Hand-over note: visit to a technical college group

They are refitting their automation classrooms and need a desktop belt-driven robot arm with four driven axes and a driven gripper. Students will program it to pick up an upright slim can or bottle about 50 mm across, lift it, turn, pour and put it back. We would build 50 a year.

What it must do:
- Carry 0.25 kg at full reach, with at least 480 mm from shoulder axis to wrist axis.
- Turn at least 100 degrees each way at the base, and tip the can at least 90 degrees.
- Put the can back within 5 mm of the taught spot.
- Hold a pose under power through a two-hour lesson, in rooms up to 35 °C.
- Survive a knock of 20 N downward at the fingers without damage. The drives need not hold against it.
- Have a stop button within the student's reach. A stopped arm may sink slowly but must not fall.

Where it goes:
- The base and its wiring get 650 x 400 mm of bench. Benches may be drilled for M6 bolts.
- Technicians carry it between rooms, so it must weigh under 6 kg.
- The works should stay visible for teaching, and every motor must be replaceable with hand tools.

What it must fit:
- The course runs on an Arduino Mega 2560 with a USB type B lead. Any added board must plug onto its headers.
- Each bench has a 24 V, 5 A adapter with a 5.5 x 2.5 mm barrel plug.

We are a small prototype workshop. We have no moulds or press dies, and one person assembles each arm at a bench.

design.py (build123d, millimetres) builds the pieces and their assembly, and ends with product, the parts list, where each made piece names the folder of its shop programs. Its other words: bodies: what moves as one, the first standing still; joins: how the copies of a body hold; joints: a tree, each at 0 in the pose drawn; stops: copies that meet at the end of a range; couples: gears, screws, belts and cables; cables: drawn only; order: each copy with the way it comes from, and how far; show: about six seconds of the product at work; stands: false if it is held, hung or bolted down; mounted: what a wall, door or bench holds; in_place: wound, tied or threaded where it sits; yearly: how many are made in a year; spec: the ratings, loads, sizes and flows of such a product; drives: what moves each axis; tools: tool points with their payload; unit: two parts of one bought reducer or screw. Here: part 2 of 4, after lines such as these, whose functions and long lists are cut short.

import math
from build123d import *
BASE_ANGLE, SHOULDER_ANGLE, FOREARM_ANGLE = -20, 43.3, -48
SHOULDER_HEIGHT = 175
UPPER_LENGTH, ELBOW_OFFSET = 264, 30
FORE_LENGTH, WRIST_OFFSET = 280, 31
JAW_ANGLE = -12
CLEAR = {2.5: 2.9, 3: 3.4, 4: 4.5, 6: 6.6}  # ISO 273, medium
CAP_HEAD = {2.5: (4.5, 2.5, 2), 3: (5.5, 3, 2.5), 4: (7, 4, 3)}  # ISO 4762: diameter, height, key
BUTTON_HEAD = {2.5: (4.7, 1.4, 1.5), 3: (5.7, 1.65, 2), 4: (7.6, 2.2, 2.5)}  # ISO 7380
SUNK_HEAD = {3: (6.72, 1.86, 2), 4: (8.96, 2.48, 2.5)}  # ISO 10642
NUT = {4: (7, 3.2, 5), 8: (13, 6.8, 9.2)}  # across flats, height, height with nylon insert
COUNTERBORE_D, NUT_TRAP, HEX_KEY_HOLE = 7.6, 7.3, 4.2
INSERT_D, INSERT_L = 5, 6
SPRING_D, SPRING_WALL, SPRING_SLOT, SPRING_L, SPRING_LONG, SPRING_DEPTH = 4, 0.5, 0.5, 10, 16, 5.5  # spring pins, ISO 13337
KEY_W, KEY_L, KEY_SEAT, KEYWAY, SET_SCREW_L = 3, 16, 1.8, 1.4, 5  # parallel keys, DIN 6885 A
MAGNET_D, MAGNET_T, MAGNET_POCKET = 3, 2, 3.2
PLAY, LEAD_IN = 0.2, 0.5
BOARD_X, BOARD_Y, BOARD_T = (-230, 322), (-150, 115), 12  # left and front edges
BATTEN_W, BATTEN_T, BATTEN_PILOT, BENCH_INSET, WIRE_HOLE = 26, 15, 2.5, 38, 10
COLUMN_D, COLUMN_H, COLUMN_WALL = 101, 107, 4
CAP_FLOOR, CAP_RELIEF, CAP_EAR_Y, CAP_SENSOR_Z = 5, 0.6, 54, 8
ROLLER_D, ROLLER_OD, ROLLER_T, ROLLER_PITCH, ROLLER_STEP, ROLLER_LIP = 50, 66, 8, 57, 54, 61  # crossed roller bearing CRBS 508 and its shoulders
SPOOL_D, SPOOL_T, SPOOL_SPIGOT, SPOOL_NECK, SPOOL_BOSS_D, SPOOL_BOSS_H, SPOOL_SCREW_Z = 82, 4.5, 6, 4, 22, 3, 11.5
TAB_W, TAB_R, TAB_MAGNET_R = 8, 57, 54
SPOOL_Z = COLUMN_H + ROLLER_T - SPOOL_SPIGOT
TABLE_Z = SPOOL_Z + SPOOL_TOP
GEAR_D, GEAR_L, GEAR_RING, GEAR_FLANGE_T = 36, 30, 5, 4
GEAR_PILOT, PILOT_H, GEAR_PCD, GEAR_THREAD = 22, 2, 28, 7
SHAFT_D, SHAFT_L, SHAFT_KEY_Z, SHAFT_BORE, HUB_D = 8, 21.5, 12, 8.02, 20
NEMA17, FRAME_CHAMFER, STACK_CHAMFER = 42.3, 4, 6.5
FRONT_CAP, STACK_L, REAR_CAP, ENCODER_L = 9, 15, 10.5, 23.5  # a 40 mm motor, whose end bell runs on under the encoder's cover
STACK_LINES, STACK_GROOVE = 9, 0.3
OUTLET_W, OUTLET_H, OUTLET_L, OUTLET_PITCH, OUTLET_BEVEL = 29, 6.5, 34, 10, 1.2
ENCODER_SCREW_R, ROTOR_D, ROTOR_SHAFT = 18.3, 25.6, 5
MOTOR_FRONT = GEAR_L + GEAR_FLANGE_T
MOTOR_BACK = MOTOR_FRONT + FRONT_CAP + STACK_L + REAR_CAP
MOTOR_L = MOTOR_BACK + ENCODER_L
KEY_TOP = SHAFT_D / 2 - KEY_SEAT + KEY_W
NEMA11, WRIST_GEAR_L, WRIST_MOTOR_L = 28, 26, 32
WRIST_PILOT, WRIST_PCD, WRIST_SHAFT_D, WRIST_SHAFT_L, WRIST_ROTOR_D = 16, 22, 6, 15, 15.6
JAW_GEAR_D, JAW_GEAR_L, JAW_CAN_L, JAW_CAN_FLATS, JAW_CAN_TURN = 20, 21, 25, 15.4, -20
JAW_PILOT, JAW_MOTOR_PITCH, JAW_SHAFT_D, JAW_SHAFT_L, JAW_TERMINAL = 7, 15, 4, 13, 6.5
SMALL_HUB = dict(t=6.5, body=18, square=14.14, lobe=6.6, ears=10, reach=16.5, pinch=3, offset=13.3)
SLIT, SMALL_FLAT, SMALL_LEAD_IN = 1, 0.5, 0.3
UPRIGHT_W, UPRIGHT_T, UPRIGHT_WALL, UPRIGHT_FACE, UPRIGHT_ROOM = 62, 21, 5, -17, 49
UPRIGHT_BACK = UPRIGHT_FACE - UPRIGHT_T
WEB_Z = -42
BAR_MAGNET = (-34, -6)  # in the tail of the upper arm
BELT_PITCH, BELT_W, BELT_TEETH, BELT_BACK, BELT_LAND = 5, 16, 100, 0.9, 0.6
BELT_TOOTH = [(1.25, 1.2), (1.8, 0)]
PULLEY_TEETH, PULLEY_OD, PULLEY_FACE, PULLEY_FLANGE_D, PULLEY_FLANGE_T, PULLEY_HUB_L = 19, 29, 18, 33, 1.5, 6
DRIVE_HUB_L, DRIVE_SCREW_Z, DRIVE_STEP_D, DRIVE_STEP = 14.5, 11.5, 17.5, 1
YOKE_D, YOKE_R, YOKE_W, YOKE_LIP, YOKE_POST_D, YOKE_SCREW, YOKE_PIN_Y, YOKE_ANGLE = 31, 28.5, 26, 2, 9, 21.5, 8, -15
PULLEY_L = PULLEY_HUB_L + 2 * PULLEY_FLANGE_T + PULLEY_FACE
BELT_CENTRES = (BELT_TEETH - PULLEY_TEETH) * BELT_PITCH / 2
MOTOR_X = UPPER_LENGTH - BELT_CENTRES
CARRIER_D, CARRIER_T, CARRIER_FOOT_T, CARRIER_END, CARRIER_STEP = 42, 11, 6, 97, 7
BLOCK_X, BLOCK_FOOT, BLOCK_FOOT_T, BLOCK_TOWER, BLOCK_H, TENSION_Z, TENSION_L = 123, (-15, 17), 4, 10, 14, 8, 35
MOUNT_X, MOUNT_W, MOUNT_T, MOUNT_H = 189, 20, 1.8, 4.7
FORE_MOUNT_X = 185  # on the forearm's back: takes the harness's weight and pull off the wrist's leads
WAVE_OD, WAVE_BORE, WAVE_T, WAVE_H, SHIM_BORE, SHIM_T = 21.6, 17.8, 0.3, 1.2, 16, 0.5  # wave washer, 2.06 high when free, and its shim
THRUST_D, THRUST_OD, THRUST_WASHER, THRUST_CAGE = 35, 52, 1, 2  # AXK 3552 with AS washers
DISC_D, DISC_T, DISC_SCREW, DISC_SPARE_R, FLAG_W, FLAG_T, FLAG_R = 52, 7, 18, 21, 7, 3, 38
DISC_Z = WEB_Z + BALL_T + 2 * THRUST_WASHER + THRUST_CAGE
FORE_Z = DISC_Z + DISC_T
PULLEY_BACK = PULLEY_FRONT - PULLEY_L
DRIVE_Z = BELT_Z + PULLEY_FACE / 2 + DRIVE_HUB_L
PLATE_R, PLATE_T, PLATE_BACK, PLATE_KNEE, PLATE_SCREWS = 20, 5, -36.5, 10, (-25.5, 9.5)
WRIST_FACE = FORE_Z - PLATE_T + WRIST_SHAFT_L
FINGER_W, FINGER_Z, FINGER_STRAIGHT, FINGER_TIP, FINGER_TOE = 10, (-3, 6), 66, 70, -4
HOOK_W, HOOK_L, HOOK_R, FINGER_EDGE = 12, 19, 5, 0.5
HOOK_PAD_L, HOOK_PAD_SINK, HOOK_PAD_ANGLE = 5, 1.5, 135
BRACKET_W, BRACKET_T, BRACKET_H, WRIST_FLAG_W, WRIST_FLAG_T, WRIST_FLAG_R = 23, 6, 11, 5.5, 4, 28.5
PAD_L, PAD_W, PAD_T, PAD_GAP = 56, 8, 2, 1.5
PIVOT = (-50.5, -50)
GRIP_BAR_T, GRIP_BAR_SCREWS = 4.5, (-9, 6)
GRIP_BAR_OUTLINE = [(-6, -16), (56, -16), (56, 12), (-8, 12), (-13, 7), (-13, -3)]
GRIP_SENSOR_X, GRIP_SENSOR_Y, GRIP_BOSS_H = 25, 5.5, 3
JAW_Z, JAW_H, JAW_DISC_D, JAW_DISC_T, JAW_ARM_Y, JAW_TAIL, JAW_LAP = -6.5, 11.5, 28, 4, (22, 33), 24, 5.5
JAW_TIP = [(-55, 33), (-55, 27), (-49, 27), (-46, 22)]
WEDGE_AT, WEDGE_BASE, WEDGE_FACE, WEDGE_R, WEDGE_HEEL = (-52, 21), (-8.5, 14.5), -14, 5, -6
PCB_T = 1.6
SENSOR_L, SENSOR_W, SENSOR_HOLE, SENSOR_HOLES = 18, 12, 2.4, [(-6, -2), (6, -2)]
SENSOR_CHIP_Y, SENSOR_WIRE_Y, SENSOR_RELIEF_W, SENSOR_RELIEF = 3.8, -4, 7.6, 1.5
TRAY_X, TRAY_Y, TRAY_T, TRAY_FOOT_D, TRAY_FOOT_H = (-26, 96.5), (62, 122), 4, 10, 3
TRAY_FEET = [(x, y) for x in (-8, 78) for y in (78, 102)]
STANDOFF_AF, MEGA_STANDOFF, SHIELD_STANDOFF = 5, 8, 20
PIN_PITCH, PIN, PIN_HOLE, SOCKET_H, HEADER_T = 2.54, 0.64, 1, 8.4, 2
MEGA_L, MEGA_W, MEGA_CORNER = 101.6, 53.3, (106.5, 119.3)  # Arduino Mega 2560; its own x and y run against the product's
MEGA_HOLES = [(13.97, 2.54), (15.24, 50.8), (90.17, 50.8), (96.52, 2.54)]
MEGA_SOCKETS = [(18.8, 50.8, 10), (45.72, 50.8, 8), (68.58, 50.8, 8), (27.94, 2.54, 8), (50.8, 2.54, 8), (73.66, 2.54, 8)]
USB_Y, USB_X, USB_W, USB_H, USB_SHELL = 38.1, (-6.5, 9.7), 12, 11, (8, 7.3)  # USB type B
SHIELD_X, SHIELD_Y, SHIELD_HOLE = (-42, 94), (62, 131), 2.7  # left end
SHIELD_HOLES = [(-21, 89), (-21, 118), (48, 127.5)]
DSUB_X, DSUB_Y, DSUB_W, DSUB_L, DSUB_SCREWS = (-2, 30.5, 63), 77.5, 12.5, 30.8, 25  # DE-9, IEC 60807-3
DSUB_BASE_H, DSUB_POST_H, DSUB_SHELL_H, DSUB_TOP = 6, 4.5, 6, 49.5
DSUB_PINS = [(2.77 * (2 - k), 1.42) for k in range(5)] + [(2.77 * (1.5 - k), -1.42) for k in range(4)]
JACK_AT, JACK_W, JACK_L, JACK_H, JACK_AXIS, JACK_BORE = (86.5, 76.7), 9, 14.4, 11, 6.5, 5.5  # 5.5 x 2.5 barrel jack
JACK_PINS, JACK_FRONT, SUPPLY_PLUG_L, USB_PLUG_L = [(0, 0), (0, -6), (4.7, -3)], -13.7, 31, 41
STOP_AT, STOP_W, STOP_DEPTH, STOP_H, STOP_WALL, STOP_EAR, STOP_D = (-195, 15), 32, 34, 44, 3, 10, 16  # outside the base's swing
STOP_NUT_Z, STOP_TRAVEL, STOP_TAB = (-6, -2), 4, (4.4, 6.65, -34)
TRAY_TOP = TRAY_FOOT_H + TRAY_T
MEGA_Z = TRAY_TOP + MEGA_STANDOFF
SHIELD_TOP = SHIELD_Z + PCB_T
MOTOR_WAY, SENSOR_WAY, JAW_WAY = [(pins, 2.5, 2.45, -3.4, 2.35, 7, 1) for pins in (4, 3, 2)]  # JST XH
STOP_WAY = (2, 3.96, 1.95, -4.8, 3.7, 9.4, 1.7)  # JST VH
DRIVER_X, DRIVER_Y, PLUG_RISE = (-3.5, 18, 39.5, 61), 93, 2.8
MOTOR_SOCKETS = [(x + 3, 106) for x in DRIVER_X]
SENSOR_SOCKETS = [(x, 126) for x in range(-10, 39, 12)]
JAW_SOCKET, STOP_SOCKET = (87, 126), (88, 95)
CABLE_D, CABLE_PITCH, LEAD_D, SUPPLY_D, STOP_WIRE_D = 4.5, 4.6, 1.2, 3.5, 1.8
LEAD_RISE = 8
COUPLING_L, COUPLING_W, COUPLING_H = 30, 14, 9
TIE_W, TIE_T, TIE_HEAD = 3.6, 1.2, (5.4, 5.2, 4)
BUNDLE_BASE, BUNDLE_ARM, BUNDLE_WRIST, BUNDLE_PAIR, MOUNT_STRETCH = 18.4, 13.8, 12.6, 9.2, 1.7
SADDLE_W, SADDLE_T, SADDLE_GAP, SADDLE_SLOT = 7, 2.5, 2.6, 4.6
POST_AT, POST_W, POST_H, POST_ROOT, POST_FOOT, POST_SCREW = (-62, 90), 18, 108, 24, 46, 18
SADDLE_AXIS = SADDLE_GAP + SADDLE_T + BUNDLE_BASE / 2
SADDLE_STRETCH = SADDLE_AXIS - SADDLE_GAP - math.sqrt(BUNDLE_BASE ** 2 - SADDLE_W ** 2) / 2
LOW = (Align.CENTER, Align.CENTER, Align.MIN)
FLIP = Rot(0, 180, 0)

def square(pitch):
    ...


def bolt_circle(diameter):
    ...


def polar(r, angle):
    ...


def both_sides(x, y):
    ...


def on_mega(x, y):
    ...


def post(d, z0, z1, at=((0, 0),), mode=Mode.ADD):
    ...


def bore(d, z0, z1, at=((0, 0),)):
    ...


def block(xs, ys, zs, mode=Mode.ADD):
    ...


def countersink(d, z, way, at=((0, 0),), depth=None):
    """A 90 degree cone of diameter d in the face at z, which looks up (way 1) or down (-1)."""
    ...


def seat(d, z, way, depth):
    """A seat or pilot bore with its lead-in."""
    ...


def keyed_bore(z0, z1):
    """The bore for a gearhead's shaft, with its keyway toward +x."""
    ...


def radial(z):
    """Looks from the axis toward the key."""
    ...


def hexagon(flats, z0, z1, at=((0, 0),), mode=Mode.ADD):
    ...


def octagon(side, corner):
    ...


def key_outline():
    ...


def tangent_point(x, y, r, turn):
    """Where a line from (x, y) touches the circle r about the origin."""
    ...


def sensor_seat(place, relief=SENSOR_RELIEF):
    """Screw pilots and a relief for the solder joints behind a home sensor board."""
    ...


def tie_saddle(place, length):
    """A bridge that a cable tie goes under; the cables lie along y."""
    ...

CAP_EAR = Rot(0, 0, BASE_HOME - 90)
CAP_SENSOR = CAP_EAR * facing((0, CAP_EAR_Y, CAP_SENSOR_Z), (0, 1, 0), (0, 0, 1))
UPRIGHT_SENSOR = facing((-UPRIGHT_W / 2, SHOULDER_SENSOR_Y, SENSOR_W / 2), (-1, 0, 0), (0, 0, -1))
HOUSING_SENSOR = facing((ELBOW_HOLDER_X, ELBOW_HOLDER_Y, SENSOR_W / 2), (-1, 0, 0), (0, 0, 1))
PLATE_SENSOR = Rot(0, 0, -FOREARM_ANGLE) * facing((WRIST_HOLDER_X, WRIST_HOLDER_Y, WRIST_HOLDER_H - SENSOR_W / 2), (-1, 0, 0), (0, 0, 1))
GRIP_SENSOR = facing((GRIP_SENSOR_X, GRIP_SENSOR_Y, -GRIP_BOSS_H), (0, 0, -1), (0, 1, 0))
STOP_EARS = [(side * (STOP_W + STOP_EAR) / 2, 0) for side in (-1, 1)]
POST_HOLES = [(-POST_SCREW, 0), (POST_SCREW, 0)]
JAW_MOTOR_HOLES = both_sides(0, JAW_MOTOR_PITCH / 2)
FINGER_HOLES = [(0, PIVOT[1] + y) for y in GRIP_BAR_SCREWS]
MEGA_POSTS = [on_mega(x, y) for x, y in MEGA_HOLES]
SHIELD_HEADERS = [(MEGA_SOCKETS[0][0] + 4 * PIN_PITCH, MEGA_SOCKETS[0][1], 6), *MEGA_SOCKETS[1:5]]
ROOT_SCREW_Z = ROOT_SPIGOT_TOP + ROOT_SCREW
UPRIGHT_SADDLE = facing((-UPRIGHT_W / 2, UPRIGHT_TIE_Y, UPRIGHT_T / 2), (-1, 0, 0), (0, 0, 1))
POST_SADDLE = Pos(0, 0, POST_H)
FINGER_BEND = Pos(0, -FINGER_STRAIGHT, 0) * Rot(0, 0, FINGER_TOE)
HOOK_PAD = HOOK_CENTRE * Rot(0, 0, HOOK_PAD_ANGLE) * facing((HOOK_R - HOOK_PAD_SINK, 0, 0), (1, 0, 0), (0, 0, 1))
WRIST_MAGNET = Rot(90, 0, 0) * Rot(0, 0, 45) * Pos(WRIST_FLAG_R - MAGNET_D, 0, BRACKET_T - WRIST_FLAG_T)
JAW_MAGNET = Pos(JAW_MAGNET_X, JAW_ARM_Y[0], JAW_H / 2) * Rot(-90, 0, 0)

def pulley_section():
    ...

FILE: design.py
def make_fixed_jaw():
    half, hub_holes = FINGER_W / 2, square(SMALL_HUB["square"])[:2]
    with BuildPart() as jaw:
        with BuildSketch(Plane.XY.offset(FINGER_Z[0])):
            bend = [(FINGER_BEND * Pos(x, y)).position for x, y in ((-half, -FINGER_TIP + HOOK_W), (half - HOOK_L, -FINGER_TIP + HOOK_W), (half - HOOK_L, -FINGER_TIP), (half, -FINGER_TIP))]
            Polygon((half, 0), (-half, 0), (-half, -FINGER_STRAIGHT), *[(p.X, p.Y) for p in bend], (half, -FINGER_STRAIGHT), align=None)
            fillet(vertices().sort_by(Axis.X)[:2], HOOK_R)
            fillet(vertices().sort_by(Axis.Y)[0], 1)
        extrude(amount=FINGER_Z[1] - FINGER_Z[0])
        chamfer([edge for edge in jaw.edges().group_by(Axis.Z)[-1] if edge.center().Y < -BRACKET_T], FINGER_EDGE)
        with Locations(HOOK_PAD):  # flat for the hook's pad
            Box(2 * HOOK_R, 2 * PAD_W, HOOK_R, align=LOW, mode=Mode.SUBTRACT)
        block((-BRACKET_W / 2, BRACKET_W / 2), (-BRACKET_T, 0), (FINGER_Z[0], BRACKET_H))
        with Locations(Rot(90, 0, 0)):
            with Locations(Rot(0, 0, 45)):  # homing flag
                block((BRACKET_H / 2, WRIST_FLAG_R), (-WRIST_FLAG_W / 2, WRIST_FLAG_W / 2), (BRACKET_T - WRIST_FLAG_T, BRACKET_T))
            bore(CLEAR[4], 0, BRACKET_T, hub_holes)
            bore(COUNTERBORE_D + 2 * PLAY, BRACKET_T, 4 * BRACKET_T, hub_holes)  # room for the screw heads
        with Locations(WRIST_MAGNET):
            bore(MAGNET_POCKET, 0, MAGNET_T)
        bore(INSERT_D, FINGER_Z[1] - INSERT_L - 1, FINGER_Z[1], FINGER_HOLES)
    return jaw.part


def make_jaw_pad():
    with BuildPart() as pad:
        with BuildSketch():
            Rectangle(PAD_L, PAD_W)
        extrude(amount=PAD_T)
    return pad.part


def make_hook_pad():  # with the jaw pad it makes a rubber vee for the can
    with BuildPart() as pad:
        with BuildSketch():
            Rectangle(HOOK_PAD_L, PAD_W)
        extrude(amount=PAD_T)
    return pad.part


def make_gripper_bar():
    back = GRIP_BAR_OUTLINE[2][1]
    with BuildPart() as bar:
        with BuildSketch():
            Polygon(*GRIP_BAR_OUTLINE, align=None)
        extrude(amount=GRIP_BAR_T)
        span = (GRIP_SENSOR_X - SENSOR_L / 2, GRIP_SENSOR_X + SENSOR_L / 2)
        block(span, (GRIP_SENSOR_Y - SENSOR_W / 2, back), (-GRIP_BOSS_H, 0))  # carries the sensor and stops the jaw's tail
        seat(JAW_PILOT + PLAY, GRIP_BAR_T, 1, GRIP_BAR_T)
        bore(CLEAR[2.5], 0, GRIP_BAR_T, JAW_MOTOR_HOLES)
        bore(CLEAR[4], 0, GRIP_BAR_T, [(-PIVOT[0], y) for y in GRIP_BAR_SCREWS])
        sensor_seat(GRIP_SENSOR, relief=GRIP_BOSS_H + GRIP_BAR_T)  # its leads come up through the bar
    return bar.part


def make_moving_jaw():
    front, back = JAW_ARM_Y
    with BuildPart() as jaw:
        with BuildSketch():
            Circle(JAW_DISC_D / 2)
            Rectangle(JAW_DISC_D, front, align=(Align.CENTER, Align.MIN))
        extrude(amount=JAW_DISC_T)
        with BuildSketch():
            Polygon((JAW_TAIL, front), (JAW_TAIL, back), *JAW_TIP, align=None)
        extrude(amount=JAW_H)
        block((JAW_TIP[0][0] - 2, JAW_TIP[-1][0]), (WEDGE_AT[1] + WEDGE_HEEL + PLAY, back), (0, JAW_LAP))  # tongue under the wedge
        holes = square(SMALL_HUB["square"]) + [WEDGE_AT]
        bore(CLEAR[4], 0, JAW_LAP, holes)
        countersink(SUNK_HEAD[4][0], 0, -1, holes)
        with Locations(JAW_MAGNET):
            bore(MAGNET_POCKET, 0, MAGNET_T)
    return jaw.part


def make_jaw_wedge():
    left, right = [(x, WEDGE_FACE) for x in WEDGE_BASE]
    with BuildPart() as wedge:
        with BuildSketch() as outline:
            Circle(WEDGE_R)
            Polygon(left, right, tangent_point(*right, WEDGE_R, 1), tangent_point(*left, WEDGE_R, -1), align=None)
            fillet(outline.vertices().group_by(Axis.Y)[0], 0.6)
        extrude(amount=JAW_H)
        block(WEDGE_BASE, (WEDGE_HEEL, WEDGE_R), (0, JAW_LAP), Mode.SUBTRACT)
        bore(CLEAR[4], 0, JAW_H)
    return wedge.part


# ---- Electronics
def header_pins(x, y, count):
    return [on_mega(x + k * PIN_PITCH, y) for k in range(count)]


def pin_row(count, pitch):
    return [((k - (count - 1) / 2) * pitch, 0) for k in range(count)]


def make_tray():
    with BuildPart() as tray:
        block(TRAY_X, TRAY_Y, (TRAY_FOOT_H, TRAY_TOP))
        x, y = SHIELD_HOLES[-1]  # tab for the shield's third standoff
        block((x - TRAY_FOOT_D / 2, x + TRAY_FOOT_D / 2), (TRAY_Y[1], y), (TRAY_FOOT_H, TRAY_TOP))
        post(TRAY_FOOT_D, TRAY_FOOT_H, TRAY_TOP, [(x, y)])
        post(TRAY_FOOT_D, 0, TRAY_FOOT_H, TRAY_FEET)
        bore(CLEAR[3], 0, TRAY_TOP, TRAY_FEET)
        countersink(6, TRAY_TOP, 1, TRAY_FEET)
        bore(CLEAR[2.5], 0, TRAY_TOP, MEGA_POSTS + SHIELD_HOLES)
    return tray.part


def make_cable_post():
    half = [(POST_FOOT / 2, 0), (POST_FOOT / 2, TRAY_TOP), (POST_ROOT / 2, TRAY_TOP), (SADDLE_W / 2, POST_H)]
    with BuildPart() as stand:
        with BuildSketch(Plane.XZ):
            Polygon(*half, *[(-x, z) for x, z in half[::-1]], align=None)
        extrude(amount=POST_W / 2, both=True)
        tie_saddle(POST_SADDLE, POST_W)
        bore(CLEAR[3], 0, TRAY_TOP, POST_HOLES)
        countersink(6, TRAY_TOP, 1, POST_HOLES)
    return stand.part


def make_stop_housing():
    half, deep = STOP_W / 2, STOP_DEPTH / 2
    with BuildPart() as housing:
        block((-half, half), (-deep, deep), (0, STOP_H))
        block((-half - STOP_EAR, half + STOP_EAR), (-deep, deep), (0, TRAY_TOP))
        block((STOP_WALL - half, half - STOP_WALL), (STOP_WALL - deep, deep), (0, STOP_H - STOP_WALL), Mode.SUBTRACT)
        bore(STOP_D + PLAY, 0, STOP_H)
        bore(CLEAR[3], 0, TRAY_TOP, STOP_EARS)
        countersink(6, TRAY_TOP, 1, STOP_EARS)
    return housing.part


def make_driver_shield():
    with BuildPart() as shield:
        block(SHIELD_X, SHIELD_Y, (0, PCB_T))
        bore(SHIELD_HOLE, 0, PCB_T, SHIELD_HOLES)
        bore(PIN_HOLE, 0, PCB_T, [p for header in SHIELD_HEADERS for p in header_pins(*header)])
        bore(PIN_HOLE, 0, PCB_T, [(x + u, DSUB_Y + v) for x in DSUB_X for u, v in DSUB_PINS])
        bore(3.2, 0, PCB_T, [(x + side * DSUB_SCREWS / 2, DSUB_Y) for x in DSUB_X for side in (-1, 1)])
        bore(1.6, 0, PCB_T, [(JACK_AT[0] + u, JACK_AT[1] + v) for u, v in JACK_PINS])
        for way, places in ((MOTOR_WAY, MOTOR_SOCKETS), (SENSOR_WAY, SENSOR_SOCKETS), (JAW_WAY, [JAW_SOCKET]), (STOP_WAY, [STOP_SOCKET])):
            bore(way[-1], 0, PCB_T, [(x + u, y) for x, y in places for u, _ in pin_row(*way[:2])])
    return shield.part


def make_home_sensor_board():
    with BuildPart() as board:
        Box(SENSOR_L, SENSOR_W, PCB_T, align=LOW)
        bore(SENSOR_HOLE, 0, PCB_T, SENSOR_HOLES)
    return board.part


# ---- Bought: geared steppers. The gearhead's face lies on z = 0 and the shaft points up.
def make_gearhead():
    with BuildPart() as gearhead:
        extrude(Plane.XY.offset(-MOTOR_FRONT) * octagon(NEMA17, FRAME_CHAMFER), GEAR_FLANGE_T)
        post(GEAR_D, -GEAR_L, 0)
        post(GEAR_PILOT, 0, PILOT_H)
        with Locations((0, 0, -GEAR_RING)):
            Torus(GEAR_D / 2, 0.3, mode=Mode.SUBTRACT)  # seam of the output cover
        with PolarLocations(GEAR_D / 2, 4):
            block((-2.5, 1), (-3, 3), (1 - GEAR_RING, 0), Mode.SUBTRACT)  # pockets of the cover's screws
        bore(GEAR_D - 6, -GEAR_L, -GEAR_THREAD - 2)
        bore(2 * ROTOR_SHAFT, -MOTOR_FRONT, -GEAR_L)
        bore(SHAFT_D + 0.04, -GEAR_L, PILOT_H)
        bore(3, -GEAR_THREAD, 0, bolt_circle(GEAR_PCD))
    return gearhead.part


def make_output_shaft():
    with BuildPart() as shaft:
        post(GEAR_D - 7, 0.5 - GEAR_L, -GEAR_THREAD - 2.1)  # planet carriers
        post(SHAFT_D, -GEAR_THREAD - 2.1, SHAFT_L)
        chamfer(shaft.edges().group_by(Axis.Z)[-1], LEAD_IN)
        extrude(radial(SHAFT_KEY_Z) * key_outline(), KEY_TOP)  # the key that it comes with
        bore(ROTOR_SHAFT + 1, -GEAR_L, 8 - GEAR_L)
    return shaft.part


def make_stator():
    with BuildPart() as stator:
        extrude(Plane.XY.offset(-MOTOR_FRONT) * octagon(NEMA17, FRAME_CHAMFER), -FRONT_CAP)
        extrude(Plane.XY.offset(-MOTOR_FRONT - FRONT_CAP) * octagon(NEMA17 - 0.6, STACK_CHAMFER), -STACK_L)
        with PolarLocations((NEMA17 - 0.6) / 2, 4):  # lines of the laminations
            with Locations(*[(0, 0, -MOTOR_FRONT - FRONT_CAP - STACK_L * (k + 1) / (STACK_LINES + 1)) for k in range(STACK_LINES)]):
                Box(STACK_GROOVE, NEMA17, STACK_GROOVE, mode=Mode.SUBTRACT)
        extrude(Plane.XY.offset(-MOTOR_BACK) * octagon(NEMA17, FRAME_CHAMFER), REAR_CAP)
        bore(ROTOR_D + 0.4, 5 - MOTOR_BACK, -MOTOR_FRONT - 5)
        bore(ROTOR_SHAFT + 0.04, -MOTOR_BACK, -MOTOR_FRONT)
    return stator.part


def make_rotor():
    with BuildPart() as rotor:
        post(ROTOR_SHAFT, -MOTOR_BACK - ENCODER_L / 2, 7 - GEAR_L)
        post(ROTOR_D, REAR_CAP - MOTOR_BACK, -MOTOR_FRONT - FRONT_CAP)
        post(ROTOR_D, -MOTOR_BACK - ENCODER_L / 2, 1 - MOTOR_BACK - ENCODER_L / 2)  # code disc
    return rotor.part


def make_encoder():
    side, screws = -NEMA17 / 2, [(ENCODER_SCREW_R, 0), (0, ENCODER_SCREW_R), (-ENCODER_SCREW_R, 0)]
    with BuildPart() as cover:
        extrude(Plane.XY.offset(-MOTOR_BACK) * octagon(NEMA17, FRAME_CHAMFER), 1 - ENCODER_L)
        with Locations((0, 0, -MOTOR_L)):
            Cone(NEMA17 / 2 - 5, NEMA17 / 2 - 1.5, 1, align=LOW)
        with BuildSketch(Plane.YZ):  # cable outlet
            Polygon((side, 1 - MOTOR_L), (side, OUTLET_L - MOTOR_L), (side - OUTLET_H, OUTLET_L - MOTOR_L), (side - OUTLET_H, 1 + OUTLET_BEVEL - MOTOR_L),
                    (side - OUTLET_H + OUTLET_BEVEL, 1 - MOTOR_L), align=None)
        extrude(amount=OUTLET_W / 2, both=True)
        bore(ROTOR_D + 5, 3 - MOTOR_L, -MOTOR_BACK)
        countersink(2.4, -MOTOR_L, -1, depth=0.6)
        bore(6.2, -MOTOR_L, 3 - MOTOR_L, screws)
        heads = [Location((x, y, 3 - MOTOR_L), (180, 0, 0)) for x, y in screws]
        for place in heads:
            with Locations(place):
                post(5, 0, 2)
                cross_recess(2, 3)
        for x in (4 - OUTLET_W / 2, OUTLET_W / 2 - 4):
            for z in (9 - MOTOR_L, OUTLET_L - 4 - MOTOR_L):
                with Locations(Location((x, side - OUTLET_H, z), (90, 0, 0))):
                    post(4, 0, 1.2)
                    cross_recess(1.2, 2.4)
    return cover.part


def make_wrist_gearhead():
    with BuildPart() as gearhead:
        post(NEMA11, -WRIST_GEAR_L, 0)
        post(WRIST_PILOT, 0, PILOT_H)
        bore(NEMA11 - 5, -WRIST_GEAR_L, -GEAR_THREAD)
        bore(WRIST_SHAFT_D + 0.04, -WRIST_GEAR_L, PILOT_H)
        bore(3, 2 - GEAR_THREAD, 0, bolt_circle(WRIST_PCD))
    return gearhead.part


def make_wrist_shaft():
    with BuildPart() as shaft:
        post(NEMA11 - 6, 0.5 - WRIST_GEAR_L, -GEAR_THREAD - 0.1)  # planet carriers
        post(WRIST_SHAFT_D, -GEAR_THREAD - 0.1, WRIST_SHAFT_L)
        chamfer(shaft.edges().group_by(Axis.Z)[-1], SMALL_LEAD_IN)
        block((WRIST_SHAFT_D / 2 - SMALL_FLAT, WRIST_SHAFT_D), (-WRIST_SHAFT_D, WRIST_SHAFT_D), (2 * PILOT_H, WRIST_SHAFT_L), Mode.SUBTRACT)
        bore(ROTOR_SHAFT + 1, -WRIST_GEAR_L, 8 - WRIST_GEAR_L)
    return shaft.part


def make_wrist_stator():
    back = -WRIST_GEAR_L - WRIST_MOTOR_L
    with BuildPart() as stator:
        extrude(Plane.XY.offset(back) * octagon(NEMA11, FRAME_CHAMFER), WRIST_MOTOR_L)
        bore(WRIST_ROTOR_D + 0.4, back + 5, -WRIST_GEAR_L - 5)
        bore(ROTOR_SHAFT + 0.04, back, -WRIST_GEAR_L)
    return stator.part


def make_wrist_rotor():
    back = -WRIST_GEAR_L - WRIST_MOTOR_L
    with BuildPart() as rotor:
        post(ROTOR_SHAFT, back + 1, 7 - WRIST_GEAR_L)
        post(WRIST_ROTOR_D, back + 8, -WRIST_GEAR_L - 6)
    return rotor.part


def make_jaw_gearbox():
    with BuildPart() as gearbox:
        post(JAW_GEAR_D, -JAW_GEAR_L, 0)
        post(JAW_PILOT, 0, 0.6)
        with Locations((0, 0, -3), (0, 0, 3 - JAW_GEAR_L)):
            Torus(JAW_GEAR_D / 2, 0.2, mode=Mode.SUBTRACT)  # seams of the end plates
        bore(JAW_SHAFT_D + 0.04, -8, 0.6)
        bore(2.5, -4.5, 0, JAW_MOTOR_HOLES)
    return gearbox.part

def make_jaw_motor():
    end = -JAW_GEAR_L - JAW_CAN_L
    with BuildPart() as motor:
        with BuildSketch(Plane.XY.offset(end)):
            Circle(JAW_GEAR_D / 2)
            Rectangle(JAW_CAN_FLATS, JAW_GEAR_D + 1, rotation=JAW_CAN_TURN, mode=Mode.INTERSECT)
        extrude(amount=JAW_CAN_L)
        chamfer(motor.edges().group_by(Axis.Z)[0], LEAD_IN)
        post(6, end - 1.5, end)
        with Locations(Rot(0, 0, JAW_CAN_TURN)):
            for side in (-1, 1):  # vents at the foot of the can
                block((-1.5, 1.5), (side * (JAW_GEAR_D / 2 - 0.8), side * JAW_GEAR_D), (-JAW_GEAR_L - 3, -JAW_GEAR_L - 1.8), Mode.SUBTRACT)
            for y in (-JAW_TERMINAL, JAW_TERMINAL):
                block((-0.9, 0.9), (y - 0.2, y + 0.2), (end - 3.5, end))  # solder tags
    return motor.part


def make_jaw_shaft():
    with BuildPart() as shaft:
        post(JAW_SHAFT_D, -8, JAW_SHAFT_L)
        chamfer(shaft.edges().group_by(Axis.Z)[-1], SMALL_LEAD_IN)
        block((JAW_SHAFT_D / 2 - SMALL_FLAT, JAW_SHAFT_D), (-JAW_SHAFT_D, JAW_SHAFT_D), (2, JAW_SHAFT_L), Mode.SUBTRACT)
    return shaft.part


# ---- Bought: hubs, pulleys, belt, bearings
def make_hub(size, shaft, flat):
    t, ear = size["t"], size["ears"] / 2
    with BuildPart() as hub:
        with BuildSketch():
            Circle(size["body"] / 2)
            with Locations(*square(size["square"])):
                Circle(size["lobe"] / 2)
            Rectangle(size["ears"], size["reach"], align=(Align.CENTER, Align.MIN))
            Rectangle(SLIT, size["reach"], align=(Align.CENTER, Align.MIN), mode=Mode.SUBTRACT)
        extrude(amount=t)
        with BuildSketch():  # D bore
            Circle(shaft / 2)
            with Locations((shaft / 2 - flat, 0)):
                Rectangle(shaft, shaft, align=(Align.MIN, Align.CENTER), mode=Mode.SUBTRACT)
        extrude(amount=t, mode=Mode.SUBTRACT)
        countersink(shaft + 2 * SMALL_LEAD_IN, 0, -1, depth=flat + SMALL_LEAD_IN)
        bore(4, 0, t, square(size["square"]))
        with Locations(pinch_place(size)):
            bore(size["pinch"], -2 * ear, 0)
            bore(CLEAR[size["pinch"]], -ear, 0)
    return hub.part


def pinch_place(size):
    return Pos(size["ears"] / 2, size["offset"], size["t"] / 2) * Rot(0, 90, 0)


def make_pulley():
    with BuildPart() as pulley:
        extrude(Plane.XY.offset(PULLEY_HUB_L + PULLEY_FLANGE_T) * pulley_section(), PULLEY_FACE)
        post(HUB_D, 0, PULLEY_HUB_L)
        for z in (PULLEY_HUB_L, PULLEY_L - PULLEY_FLANGE_T):
            post(PULLEY_FLANGE_D, z, z + PULLEY_FLANGE_T)
        keyed_bore(0, PULLEY_L)
    return pulley.part


def belt_point(s, h):
    """The point s along the loop, clockwise from the top of the drive pulley, and h outside the pitch line."""
    r = PULLEY_TEETH * BELT_PITCH / (2 * math.pi)
    half = BELT_CENTRES + math.pi * r
    if s >= half:
        x, y = belt_point(s - half, h)
        return BELT_CENTRES - x, -y
    if s < BELT_CENTRES:
        return s, r + h
    turn = (s - BELT_CENTRES) / r
    return BELT_CENTRES + (r + h) * math.sin(turn), (r + h) * math.cos(turn)


def make_belt():
    flank = [(u, -BELT_LAND - depth) for u, depth in BELT_TOOTH]
    tooth = [(-u, h) for u, h in flank[::-1]] + flank
    with BuildPart() as belt:
        with BuildSketch(Plane.XY.offset(-BELT_W / 2)):
            with Locations((BELT_CENTRES / 2, 0)):
                SlotCenterToCenter(BELT_CENTRES, PULLEY_TEETH * BELT_PITCH / math.pi + 2 * BELT_BACK)
            Polygon(*[belt_point((k + 0.5) * BELT_PITCH + u, h) for k in range(BELT_TEETH) for u, h in tooth][::-1], align=None, mode=Mode.SUBTRACT)
        extrude(amount=BELT_W)
    return belt.part


def make_race(inside, outside, height, balls=None):
    """A bearing ring; balls: the diameter of their circle."""
    with BuildPart() as ring:
        with BuildSketch(Plane.XZ) as section:
            with Locations((inside / 2, 0)):
                Rectangle((outside - inside) / 2, height, align=(Align.MIN, Align.MIN))
            chamfer(section.vertices(), 0.28)
            if balls:
                with Locations((balls / 2, height / 2)):
                    Circle(1.56, mode=Mode.SUBTRACT)
        revolve(axis=Axis.Z)
    return ring.part


def make_balls(pitch, z, count):
    with BuildPart() as balls:
        post(pitch + 0.5, z - 0.6, z + 0.6)  # cage
        bore(pitch - 0.5, z - 0.6, z + 0.6)
        with Locations((0, 0, z)), PolarLocations(pitch / 2, count):
            Sphere(1.5)
    return balls.part


def make_ring(inside, outside, height):
    with BuildPart() as ring:
        post(outside, 0, height)
        bore(inside, 0, height)
    return ring.part


def make_shielded_ring(inner, shield, outside, height):
    with BuildPart() as ring:
        post(outside, 0, height)
        bore(inner + 0.1, 0, height)
        for z in (0, height - 0.3):  # shields lie below the faces
            bore(shield, z, z + 0.3)
    return ring.part


def make_wave_washer():
    def wave(r):
        return Edge.make_spline([(*polar(r, a), (WAVE_H - WAVE_T) / 2 * (1 + math.cos(math.radians(3 * a)))) for a in range(0, 360, 10)], periodic=True)

    with BuildPart() as washer:
        extrude(Face.make_surface_from_curves(wave(WAVE_BORE / 2), wave(WAVE_OD / 2)), amount=WAVE_T, dir=(0, 0, 1))
    return washer.part


def make_thrust_cage():
    with BuildPart() as cage:
        post(THRUST_OD, 0, THRUST_WASHER)
        post(THRUST_OD - 1, THRUST_WASHER, THRUST_WASHER + THRUST_CAGE)  # needles in their cage
        bore(THRUST_D, 0, THRUST_WASHER + THRUST_CAGE)
    return cage.part


# ---- Bought: controller, plugs, stop button, ties
def make_controller_board():
    with BuildPart() as board:
        block((0, MEGA_L), (0, MEGA_W), (0, PCB_T))
        bore(3.2, 0, PCB_T, MEGA_HOLES)
    return board.part


def make_controller_sockets():
    top, half = PCB_T + SOCKET_H, PIN_PITCH / 2
    with BuildPart() as sockets:
        for x, y, count in MEGA_SOCKETS:
            block((x - half, x + count * PIN_PITCH - half), (y - half, y + half), (PCB_T, top))
            with Locations((x + (count - 1) * half, y, top)), GridLocations(PIN_PITCH, 0, count, 1):
                Box(PIN, PIN, 14, mode=Mode.SUBTRACT)
        block((92.71, 97.79), (6.35, 52.07), (PCB_T, top))  # double row
        block((46, 60), (20, 34), (PCB_T, PCB_T + 1.2))  # processor
        block((-1.8, 11.5), (3.1, 12.1), (PCB_T, PCB_T + JACK_H))  # its own supply jack, unused
        with Locations(Location((-1.8, 7.6, PCB_T + JACK_AXIS), (0, 90, 0))):
            bore(6.3, 0, 10)
    return sockets.part


def make_usb_socket():
    with BuildPart() as socket:
        block(USB_X, (USB_Y - USB_W / 2, USB_Y + USB_W / 2), (PCB_T, PCB_T + USB_H))
        with Locations((USB_X[0], USB_Y, PCB_T + USB_H / 2)):
            Box(16, *USB_SHELL, mode=Mode.SUBTRACT)
    return socket.part


def make_usb_plug():
    with BuildPart() as plug:
        block((3.5, 32), (-6, 6), (-5.5, 5.5))
        fillet(plug.edges().filter_by(Axis.X), 2)
        with Locations(Rot(0, 90, 0)):
            post(8, 32, USB_PLUG_L)  # strain relief
            with Locations((0, 0, 35), (0, 0, 38)):
                Torus(4, 0.6, mode=Mode.SUBTRACT)
    return plug.part


def make_usb_shell():
    with BuildPart() as shell:
        with Locations((-8, 0, 0)):
            Box(11.5, *USB_SHELL, align=(Align.MIN, Align.CENTER, Align.CENTER))
    return shell.part


def make_ferrite():
    with BuildPart() as ferrite:
        Cylinder(7.5, 28)
        fillet(ferrite.edges().filter_by(GeomType.CIRCLE), 3)
        with Locations((0, 0, -8), (0, 0, 8)):
            Torus(7.5, 0.5, mode=Mode.SUBTRACT)
        bore(4.5, -14, 14)
    return ferrite.part


def make_coupling():
    with BuildPart() as coupling:
        Box(COUPLING_L, COUPLING_W, COUPLING_H)
        fillet(coupling.edges().filter_by(Axis.X), 1)
        with Locations(Rot(0, 90, 0)):
            bore(CABLE_D, -COUPLING_L / 2, COUPLING_L / 2)
    return coupling.part


def make_pin_header(count):
    with BuildPart() as header:
        with Locations(((count - 1) * PIN_PITCH / 2, 0, -HEADER_T)):
            Box(count * PIN_PITCH, PIN_PITCH, HEADER_T, align=LOW)
            with GridLocations(PIN_PITCH, 0, count, 1):
                Box(PIN, PIN, 11)
    return header.part


def dsub_shell():
    with BuildSketch(Plane.XY.offset(DSUB_BASE_H), mode=Mode.PRIVATE) as shell:
        Trapezoid(16.9, 8.3, 80, rotation=180)
        fillet(shell.vertices(), 2.5)
    return shell.sketch


def make_dsub_socket():
    posts = [(side * DSUB_SCREWS / 2, 0) for side in (-1, 1)]
    with BuildPart() as socket:
        block((-DSUB_L / 2, DSUB_L / 2), (-DSUB_W / 2, DSUB_W / 2), (DSUB_BASE_H - 1, DSUB_BASE_H))
        with BuildSketch():
            RectangleRounded(19, 10.5, 2.5)
        extrude(amount=DSUB_BASE_H)
        extrude(dsub_shell(), DSUB_SHELL_H)
        hexagon(4.8, 0, DSUB_BASE_H + DSUB_POST_H, posts)
        post(3.1, -PCB_T - 1, 0, posts)
        post(0.8, -PCB_T - 1, 0, DSUB_PINS)
    return socket.part


def make_dsub_plug():
    foot, screws = DSUB_BASE_H + DSUB_POST_H, [(side * DSUB_SCREWS / 2, 0) for side in (-1, 1)]
    with BuildPart() as plug:
        block((-10.5, 10.5), (-7.5, 7.5), (foot, foot + 26))
        fillet(plug.edges().group_by(Axis.Z)[-1], 1.5)
        with BuildSketch(Plane.XY.offset(foot)):
            RectangleRounded(32, 15, 2)
        extrude(amount=3)
        post(6.5, foot, foot + 18, screws)
        post(7, foot + 18, DSUB_TOP, screws)  # thumb screws
        post(12, foot + 26, DSUB_TOP)  # strain relief
        with Locations(*[(0, 0, foot + z) for z in (28.5, 32, 35.5)]):
            Torus(6, 0.8, mode=Mode.SUBTRACT)
        extrude(dsub_shell(), DSUB_SHELL_H, mode=Mode.SUBTRACT)
    return plug.part


def plug_section(way):
    count, pitch, end, near, far, *_ = way
    with BuildSketch(Plane.XY.offset(2), mode=Mode.PRIVATE) as section:
        with Locations((0, (near + far) / 2)):
            Rectangle((count - 1) * pitch + 2 * end - 1.6, far - near - 1.6)
        with Locations((0, far - 0.5)):
            Rectangle(pitch, 1)  # key
    return section.sketch


def make_wire_socket(way):
    count, pitch, end, near, far, height, hole = way
    half = (count - 1) * pitch / 2 + end
    with BuildPart() as socket:
        block((-half, half), (near, far), (0, height))
        extrude(plug_section(way), height, mode=Mode.SUBTRACT)
        post(hole - 0.3, -PCB_T - 1, 0, pin_row(count, pitch))
    return socket.part


def make_wire_plug(way):
    count, pitch, end, near, far, height, _ = way
    half = (count - 1) * pitch / 2 + end
    with BuildPart() as plug:
        extrude(plug_section(way), height + PLUG_RISE - 2)
        block((-half, half), (near + 0.8, far), (height + PLUG_RISE - 1, height + PLUG_RISE))
    return plug.part


def make_supply_jack():
    with BuildPart() as jack:
        block((-JACK_W / 2, JACK_W / 2), (JACK_FRONT, JACK_FRONT + JACK_L), (0, JACK_H))
        post(1.4, -PCB_T - 1, 2, JACK_PINS)
        with Locations(Location((0, JACK_FRONT, JACK_AXIS), (90, 0, 0))):
            bore(JACK_BORE, -9.5, 0)
    return jack.part


def make_supply_plug():
    with BuildPart() as plug:
        post(11, 0, 20)
        fillet(plug.edges().filter_by(GeomType.CIRCLE), 1.5)
        post(JACK_BORE, -9.5, 0)
        with Locations((0, 0, 20)):
            Cone(4.2, 3, SUPPLY_PLUG_L - 20, align=LOW)
        for z, r in ((22.5, 3.9), (25.5, 3.6), (28.5, 3.3)):
            with Locations((0, 0, z)):
                Torus(r, 0.6, mode=Mode.SUBTRACT)
    return plug.part


def make_stop_body():
    with BuildPart() as body:
        post(20, 0, 5)
        fillet(body.edges().group_by(Axis.Z)[-1], 1.2)
        post(STOP_D, -9.5, 0)
        bore(13.4, 0, 5)
    return body.part


def make_stop_head():
    with BuildPart() as head:
        post(30, 13, 27)
        fillet(head.edges().group_by(Axis.Z)[-1], 7)
        fillet(head.edges().group_by(Axis.Z)[0], 1.5)
        post(13.2, 4.2, 13)
    return head.part


def make_stop_nut():
    with BuildPart() as nut:
        post(20, *STOP_NUT_Z)
        with PolarLocations(10, 12):
            bore(2, *STOP_NUT_Z)
        bore(STOP_D, *STOP_NUT_Z)
    return nut.part


def make_stop_contacts():
    with BuildPart() as contacts:
        block((-10, 10), (-10, 10), (-15.5, -9.5))
        block((-8.7, 8.7), (-8.9, 8.9), (-28, -15.5))
        with Locations((0, 0, -31)), GridLocations(2 * STOP_TAB[0], 2 * STOP_TAB[1], 2, 2):
            Box(2.8, 0.5, 6)
    return contacts.part


def make_tie(bundle, stretch=0):
    """A cable tie drawn round a bundle along z; the head lies toward +x."""
    with BuildPart() as tie:
        with BuildSketch():
            for grow, mode in ((2 * TIE_T, Mode.ADD), (0, Mode.SUBTRACT)):
                if stretch:
                    SlotCenterToCenter(stretch, bundle + grow, mode=mode)
                else:
                    Circle((bundle + grow) / 2, mode=mode)
        extrude(amount=TIE_W / 2, both=True)
        with Locations(((stretch + bundle + TIE_HEAD[0]) / 2 + 0.2, 0, 0)):
            Box(TIE_HEAD[0], TIE_HEAD[2], TIE_HEAD[1])
    return tie.part


def make_motor_tie():
    with BuildPart() as tie:
        for grow, mode in ((TIE_T, Mode.ADD), (0, Mode.SUBTRACT)):
            with BuildSketch():
                Circle(JAW_GEAR_D / 2 + grow)
                Rectangle(JAW_CAN_FLATS + 2 * grow, 2 * JAW_GEAR_D, mode=Mode.INTERSECT)
                with Locations(((JAW_CAN_FLATS + CABLE_PITCH) / 2, 0)):
                    Circle(CABLE_PITCH / 2 + grow)
                    Rectangle(CABLE_PITCH / 2 + TIE_T, CABLE_PITCH + 2 * grow, align=(Align.MAX, Align.CENTER))
            extrude(amount=TIE_W / 2, both=True, mode=mode)
        with Locations((JAW_CAN_FLATS / 2 + CABLE_PITCH + TIE_HEAD[0] / 2 + 0.2, 0, 0)):
            Box(TIE_HEAD[0], TIE_HEAD[2], TIE_HEAD[1])
    return tie.part


def make_tie_mount():
    with BuildPart() as mount:
        with BuildSketch():
            RectangleRounded(MOUNT_W, MOUNT_W, 1.5)
        extrude(amount=MOUNT_T)
        block((-4.5, 4.5), (-2.5, 2.5), (0, MOUNT_H))
        block((-2.3, 2.3), (-2.5, 2.5), (MOUNT_T, MOUNT_H - 1), Mode.SUBTRACT)
        bore(3, 0, MOUNT_T, both_sides(0, 6.6))
    return mount.part


# ---- Bought: fasteners
def cross_recess(top, width):
    for turn in (0, 90):
        with Locations(Location((0, 0, top), (0, 0, turn))):
            Box(width, width / 4, width * 0.7, mode=Mode.SUBTRACT)


def make_cap_screw(d, length):
    head, height, key = CAP_HEAD[d]
    with BuildPart() as screw:
        post(head, 0, height)
        chamfer(screw.edges().group_by(Axis.Z)[-1], d / 10)
        post(d, -length, 0)
        chamfer(screw.edges().group_by(Axis.Z)[0], d * 0.12)
        hexagon(key, height * 0.45, height, mode=Mode.SUBTRACT)
    return screw.part


def make_button_screw(d, length):
    head, height, key = BUTTON_HEAD[d]
    with BuildPart() as screw:
        with BuildSketch(Plane.XZ):
            with BuildLine():
                Polyline((key * 0.62, height), (0, height), (0, -length), (d * 0.38, -length), (d / 2, d * 0.12 - length), (d / 2, 0), (head / 2, 0), (head / 2, height * 0.15))
                RadiusArc((head / 2, height * 0.15), (key * 0.62, height), -head * 0.55)
            make_face()
        revolve(axis=Axis.Z)
        hexagon(key, height * 0.4, height, mode=Mode.SUBTRACT)
    return screw.part


def make_sunk_screw(d, length):
    head, height, key = SUNK_HEAD[d]
    with BuildPart() as screw:
        with BuildSketch(Plane.XZ):
            Polygon((0, 0), (0, -length), (d * 0.4, -length), (d / 2, d / 10 - length), (d / 2, -height), (head / 2, 0), align=None)
        revolve(axis=Axis.Z)
        hexagon(key, -height * 0.7, 0, mode=Mode.SUBTRACT)
    return screw.part


def make_wood_screw(d, length):
    with BuildPart() as screw:
        with BuildSketch(Plane.XZ):
            Polygon((0, 0), (0, -length), (0.1, -length), (d / 2, 1.2 * d - length), (d / 2, -d / 2), (d, 0), align=None)
        revolve(axis=Axis.Z)
        cross_recess(0, d)
    return screw.part


def make_tapping_screw():
    with BuildPart() as screw:
        with BuildSketch(Plane.XZ):
            Polygon((0, 1.83), (0, -6.5), (0.2, -6.5), (1.1, -4.74), (1.1, 0), (2.1, 0), (2.1, 1.06), (1.4, 1.83), align=None)
        revolve(axis=Axis.Z)
        cross_recess(1.83, 2.2)
    return screw.part


def make_set_screw():
    with BuildPart() as screw:
        post(4, -SET_SCREW_L, 0)
        chamfer(screw.edges().group_by(Axis.Z)[0], 0.48)
        hexagon(2, -2.3, 0, mode=Mode.SUBTRACT)
    return screw.part


def make_nut(d, locking=False):
    flats, height, tall = NUT[d]
    with BuildPart() as nut:
        hexagon(flats, 0, height)
        with BuildSketch(Plane.XZ):
            Polygon((0, 0), (flats / 2, 0), (flats * 0.6, flats * 0.08), (flats * 0.6, height - flats * 0.08), (flats / 2, height), (0, height), align=None)
        revolve(axis=Axis.Z, mode=Mode.INTERSECT)
        if locking:
            post(flats * 0.94, height, tall)
            fillet(nut.edges().group_by(Axis.Z)[-1], flats * 0.1)
        bore(d, 0, tall)
    return nut.part


def make_standoff(length):
    with BuildPart() as standoff:
        hexagon(STANDOFF_AF, 0, length)
        bore(2.5, 0, length)
    return standoff.part


def make_pin(d, length, edge):
    with BuildPart() as pin:
        post(d, 0, length)
        chamfer(pin.edges().filter_by(GeomType.CIRCLE), edge)
    return pin.part


def make_spring_pin(length):
    with BuildPart() as pin:
        post(SPRING_D, 0, length)
        chamfer(pin.edges().filter_by(GeomType.CIRCLE), SPRING_WALL / 2)
        bore(SPRING_D - 2 * SPRING_WALL, 0, length)
        block((0, SPRING_D), (-SPRING_SLOT / 2, SPRING_SLOT / 2), (0, length), Mode.SUBTRACT)
    return pin.part


def make_key():
    with BuildPart() as key:
        extrude(key_outline(), KEY_W)
        chamfer(key.edges().filter_by(Plane.XY), 0.2)
    return key.part


def make_insert(length):
    with BuildPart() as insert:
        post(INSERT_D, -length, 0)
        bore(4, -length, 0)
    return insert.part


BASE = Pos(0, 0, BATTEN_T + BOARD_T)
TURRET = BASE * Rot(0, 0, BASE_ANGLE)
SIDE = TURRET * Pos(0, 0, SHOULDER_HEIGHT) * Rot(90, 0, 0)
UPPER = SIDE * Rot(0, 0, SHOULDER_ANGLE)
ELBOW = UPPER * Pos(UPPER_LENGTH, ELBOW_OFFSET, 0)
FORE = ELBOW * Rot(0, 0, FOREARM_ANGLE - SHOULDER_ANGLE)
WRIST = FORE * Pos(FORE_LENGTH, -WRIST_OFFSET, 0)
HAND = WRIST * Rot(0, 0, -FOREARM_ANGLE)
GRIP = HAND * Pos(0, 0, WRIST_FACE) * Rot(-90, 0, 0)
JAW = GRIP * Pos(*PIVOT, JAW_Z) * Rot(0, 0, JAW_ANGLE)

# ---- Places of the larger pieces
CAP = BASE * Pos(0, 0, COLUMN_H)
RETAINER = CAP * Pos(0, 0, ROLLER_T)
SPOOL = TURRET * Pos(0, 0, SPOOL_Z) * Rot(0, 0, 180)
TABLE = TURRET * Pos(0, 0, TABLE_Z)
UPRIGHT = SIDE * Pos(0, 0, UPRIGHT_BACK)
WEB = UPPER * Pos(0, 0, WEB_Z)
ROOT = WEB * Rot(0, 0, 180)
CARRIER = WEB * Pos(MOTOR_X, ELBOW_OFFSET, 0)
YOKE = CARRIER * Rot(0, 0, YOKE_ANGLE)
BLOCK = WEB * Pos(BLOCK_X, 0, 0)
HOUSING = ELBOW * Pos(0, 0, WEB_Z)
DISC = FORE * Pos(0, 0, DISC_Z)
FOREARM = FORE * Pos(0, 0, FORE_Z)
PLATE = WRIST * Pos(0, 0, FORE_Z - PLATE_T)
GRIP_BAR = GRIP * Pos(*PIVOT, FINGER_Z[1])
BASE_MOTOR = CAP * Pos(0, 0, -CAP_FLOOR) * Rot(0, 0, 180)
SHOULDER_MOTOR = SIDE * Pos(0, 0, UPRIGHT_FACE) * FLIP
ELBOW_MOTOR = CARRIER * Pos(0, 0, CARRIER_T) * FLIP
JAW_MOTOR = GRIP_BAR * Pos(0, 0, GRIP_BAR_T) * FLIP
WRIST_HUB = HAND * Pos(0, 0, WRIST_FACE - SMALL_HUB["t"])
JAW_HUB = JAW * Pos(0, 0, JAW_DISC_T + SMALL_HUB["t"]) * Rot(0, 0, 90) * FLIP
DRIVE_SHAFT = ELBOW_MOTOR * Rot(0, 0, 90 / PULLEY_TEETH)  # a groove of the pulley under each tooth of the belt
DRIVE_PULLEY = DRIVE_SHAFT * Pos(0, 0, WEB_Z + CARRIER_T - DRIVE_Z)
ELBOW_PULLEY = FORE * Pos(0, 0, PULLEY_BACK) * Rot(0, 0, 180)
MEGA = BASE * Pos(*MEGA_CORNER, MEGA_Z) * Rot(0, 0, 180)
USB = BASE * Pos(*on_mega(USB_X[0], USB_Y), MEGA_Z + PCB_T + USB_H / 2)
SUPPLY_PLUG = BASE * Pos(JACK_AT[0], JACK_AT[1] + JACK_FRONT, SHIELD_TOP + JACK_AXIS) * Rot(90, 0, 0)
STOP_HOUSING = BASE * Pos(*STOP_AT) * Rot(0, 0, -90)
STOP = STOP_HOUSING * Pos(0, 0, STOP_H)
POST = BASE * Pos(*POST_AT) * Rot(0, 0, -90)
SADDLES = [UPRIGHT * UPRIGHT_SADDLE, POST * POST_SADDLE]
MOUNTS = [WEB * Pos(MOUNT_X, 0, 0), FOREARM * Pos(FORE_MOUNT_X, 0, 0) * FLIP * Rot(0, 0, 180)]
SENSORS = [CAP * CAP_SENSOR, UPRIGHT * UPRIGHT_SENSOR, HOUSING * HOUSING_SENSOR, PLATE * PLATE_SENSOR, GRIP_BAR * GRIP_SENSOR]
MAGNETS = [TABLE * Pos(TAB_MAGNET_R, 0, 0), WEB * Pos(*BAR_MAGNET, -MAGNET_T), DISC * Pos(MAGNET_D - FLAG_R, 0, DISC_T - FLAG_T), GRIP * WRIST_MAGNET, JAW * JAW_MAGNET]
SET_SCREWS = [hub * radial(z) * Pos(0, 0, KEY_TOP + SET_SCREW_L) for hub, z in ((SPOOL, SPOOL_SCREW_Z), (ROOT, ROOT_SCREW_Z), (DRIVE_PULLEY, DRIVE_SCREW_Z))]


def front(frame, points, z, part):
    """Copies that point up the frame's z."""
    return [frame * Pos(x, y, z) * part for x, y in points]


def behind(frame, points, z, part):
    return [frame * Pos(x, y, z) * FLIP * part for x, y in points]


def along(xs):
    return [(x, 0) for x in xs]


def spot(frame, *point):
    return (frame * Pos(*point)).position


def heading(frame, *way):
    return (spot(frame, *way) - frame.position).normalized()


def run(body, frame, *points):
    return [[body, spot(frame, *point)] for point in points]


def cable(*runs, d=CABLE_D, colour="black"):
    return {"d": d, "finish": f"{colour} rubber", "through": [stop for part in runs for stop in part]}


# ---- The harness. Its middle line from the gripper to the base: body, place, number of cables there.
MOUNT_TIE_Z = MOUNT_T + TIE_T + BUNDLE_WRIST / 2
MOUNT_TIE = Pos(0, 0, MOUNT_TIE_Z) * Rot(0, -90, 0) * Rot(0, 0, 90)  # drawn flat with its head to the side, so that the forearm folds over it
SADDLE_TIE = Plane((0, 0, SADDLE_AXIS - SADDLE_STRETCH / 2), (0, 0, 1), (0, 1, 0)).location
MOTOR_TIE = JAW_MOTOR * Pos(0, 0, -JAW_GEAR_L - 9) * Rot(0, 0, JAW_CAN_TURN + 180)
TRUNK = [(body, spot(frame, *point), count) for body, frame, count, points in [
    ("hand", HAND, 2, [(-22, 16.5, 37.5), (-12, 16.5, 37.5), (4, 15.5, 36.5), (19, 6, 28), (22, -10, 17), (13, -23, 4)]),
    ("forearm", HAND, 2, [(-3, -29, -12), (-20, -24, -26)]),
    ("forearm", FORE, 2, [(264, -53, -33)]),
    ("forearm", FORE, 3, [(246, -34, -35)]),
    ("forearm", FORE, 4, [(222, -9, -34), (FORE_MOUNT_X, 0, FORE_Z - MOUNT_TIE_Z), (140, 0, -32), (98, 1, -32), (68, 10, -31), (47, 20, -21), (28, 22, -7), (11, 14, 0), (1, 0, 0), (0, -17, 2)]),
    ("upper arm", UPPER, 4, [(229, 21, -4), (210.5, 10.5, -28)]),  # it crosses the forearm's layer close to the elbow, clear of the folded bar
    ("upper arm", UPPER, 5, [(MOUNT_X, 0, WEB_Z + MOUNT_TIE_Z), (160, 8, -27), (135, 16, -21), (112, 16, -16), (91, 9, -12), (70, -3, -9)]),
    ("upper arm", UPPER, 7, [(53, -18, -6)]),
    ("turret", SIDE, 7, [(46, 1, -1), (35, -21, 3), (15, -35, 7), (-8, -36.5, 15)]),
    ("turret", TURRET, 7, [(-30, -20, 139), (-46, -4, 141)]),  # the bight that the shoulder takes up as it leans back
    ("turret", SADDLES[0], 10, [(0, UPRIGHT_T / 2, SADDLE_AXIS), (0, -UPRIGHT_T / 2, SADDLE_AXIS)]),
    ("base", BASE, 10, [(-20, 82, 146), (-16, 122, 144), (-22, 165, 136), (-48, 196, 128),
                        (-85, 194, 122), (-105, 162, 119), (-105, 124, 120), (-92, 98, 122)]),  # the loop that the base takes up as it turns
    ("base", SADDLES[1], 10, [(0, -POST_W / 2, SADDLE_AXIS), (0, POST_W / 2, SADDLE_AXIS)]),
    ("base", BASE, 10, [(-28, 94, 123)]),
    ("base", BASE, 8, [(10, 102, 128), (45, 103, 129)]),
    ("base", BASE, 7, [(72, 100, 123)]),
] for point in points]
LANES = [(0, 0), (1, 0), (0.5, 1), (-0.5, 1), (-1, 0), (-0.5, -1), (0.5, -1), (1.5, 1), (1.5, -1), (2, 0)]  # close packed
MIDDLES = {2: (0.5, 0), 3: (0.5, 0.33), 4: (0.25, 0.5), 5: (0, 0), 7: (0, 0), 8: (0.2, 0), 10: (0.5, 0)}


def trunk_planes():
    """A plane across the harness at each of its points, carried along without twist."""
    points, across, planes = [point for _, point, _ in TRUNK], Vector(0, 0, -1), []
    for k, point in enumerate(points):
        way = (points[min(k + 1, len(points) - 1)] - point).normalized() if k + 1 < len(points) else Vector()
        way = (way + ((point - points[k - 1]).normalized() if k else Vector())).normalized()
        across = (across - way * across.dot(way)).normalized()
        planes.append(Plane(point, across, way))
    return planes


SECTIONS = trunk_planes()


def lane(k):
    """The way of cable k in the harness, toward the base."""
    stops = []
    for (body, _, count), plane in zip(TRUNK, SECTIONS):
        if k < count:
            u, v = [a - b for a, b in zip(LANES[k], MIDDLES[count])]
            stops.append([body, plane.from_local_coords((u * CABLE_PITCH, v * CABLE_PITCH * math.sin(math.pi / 3), 0))])
    return stops


def tie_place(k, turn):
    return SECTIONS[k].location * Rot(0, 0, turn)


def to_plug(socket, *points, top=MOTOR_WAY[5] + PLUG_RISE):
    return run("base", BASE, *points) + [["base", spot(BASE, *socket, SHIELD_TOP + top), (0, 0, -1)]]


def to_dsub(k, *points):
    return to_plug((DSUB_X[k], DSUB_Y), *points, top=DSUB_TOP)


def from_outlet(body, motor, side):
    return [[body, spot(motor, side * OUTLET_PITCH / 2, -(NEMA17 + OUTLET_H) / 2, OUTLET_L - MOTOR_L), heading(motor, 0, 0, 1)]]


def sensor_leads(body, board, sheath):
    """Supply, output and ground, arching from the pads to the end of the sheath."""
    end = Plane(board).to_local_coords(sheath[0][1])
    face, side = (PCB_T, 1) if end.Z > 0 else (0, -1)
    return [cable([[body, spot(board, x, SENSOR_WIRE_Y, face), heading(board, 0, 0, side)]],
                  run(body, board, ((2 * x + end.X) / 3, (2 * SENSOR_WIRE_Y + end.Y) / 3, side * LEAD_RISE)), sheath, d=LEAD_D, colour=colour)
            for (x, _), colour in zip(pin_row(3, PIN_PITCH), ("red", "white", "black"))]


BASE_SHEATH, SHOULDER_SHEATH = run("base", CAP * CAP_EAR, (0, 76, 11)), run("turret", TURRET, (-50, 2, 158))
ELBOW_SHEATH, WRIST_SHEATH = run("upper arm", UPPER, (212, 14, -40)), run("forearm", HAND, (-40, -6, -34))
JAW_SHEATH, JAW_MOTOR_SHEATH = run("hand", HAND, (-26, 13.5, 36.5)), run("hand", MOTOR_TIE, ((JAW_CAN_FLATS + CABLE_PITCH) / 2, 0, -6))
WRIST_MOTOR_SHEATH = run("forearm", FORE, (229, -14, -44))
FERRITE = BASE * Plane((201, 94, 18), z_dir=(22, 12, -2)).location
COUPLING = BASE * Pos(38, 88, 116)

# Rails
#   24 V, 5 A     external adapter, barrel jack, slow 4 A fuse, suppressor diode
#   run line      24 V through the stop button's NC contact (two red wires, JST VH); it alone enables the drivers and holds the two brake relays off
#   motor rail    the run line through a diode; a second suppressor clamps what a lowered arm feeds back
#   12 V, 1 A     R-78C12 from the motor rail, for the gripper
#   9 V, 0.5 A    R-78E9.0 from the 24 V ahead of the stop button, for the controller's VIN
#   5 V, 0.5 A    R-78E5.0 from the 24 V ahead of the stop button, for encoders and sensors
# Loads
#   shoulder stepper          0.92 A a phase, 1.3 A crest, which a DRV8825 module bears uncooled; 4-core cable, JST XH 4
#   base and elbow stepper    0.51 A a phase, one DRV8825 each, 4-core cable, JST XH 4
#   wrist stepper             0.45 A a phase, DRV8825, 4-core cable, JST XH 4; the four fault lines go to D17, D14, D6 and A6
#   gripper motor             12 V, limited to 0.58 A, which gives 0.5 N m; A5 sees it stall, and it then holds with 0.35 A, 0.9 W; DRV8871, 2-core cable, JST XH 2
#   three encoders            5 V, channels A and B on D2, D3 and D18 to D21, 6-core cable, DE-9
#   five home sensors         5 V, magnetoresistive, closing at 2 mT, inputs A0 to A4, 3-core cable, JST XH 3
#   stop button               cuts the motor rail, which A7 watches; the relays then short the windings of shoulder and elbow
cables = [
    cable(from_outlet("base", BASE_MOTOR, -1), to_plug(MOTOR_SOCKETS[0], (4, 30, 61), (3, 48, 70), (11, 66, 82), (13, 86, 84), (5, 102, 66))),
    cable(from_outlet("base", BASE_MOTOR, 1), to_dsub(0, (-4, 30, 61), (-4, 48, 70), (-18, 61, 72), (-37, 69, 91), (-26, 75, 108), (-7, 79, 103))),

    cable(BASE_SHEATH, to_plug(SENSOR_SOCKETS[0], (-40, 85, 106), (-34, 106, 92), (-16, 122, 70))),
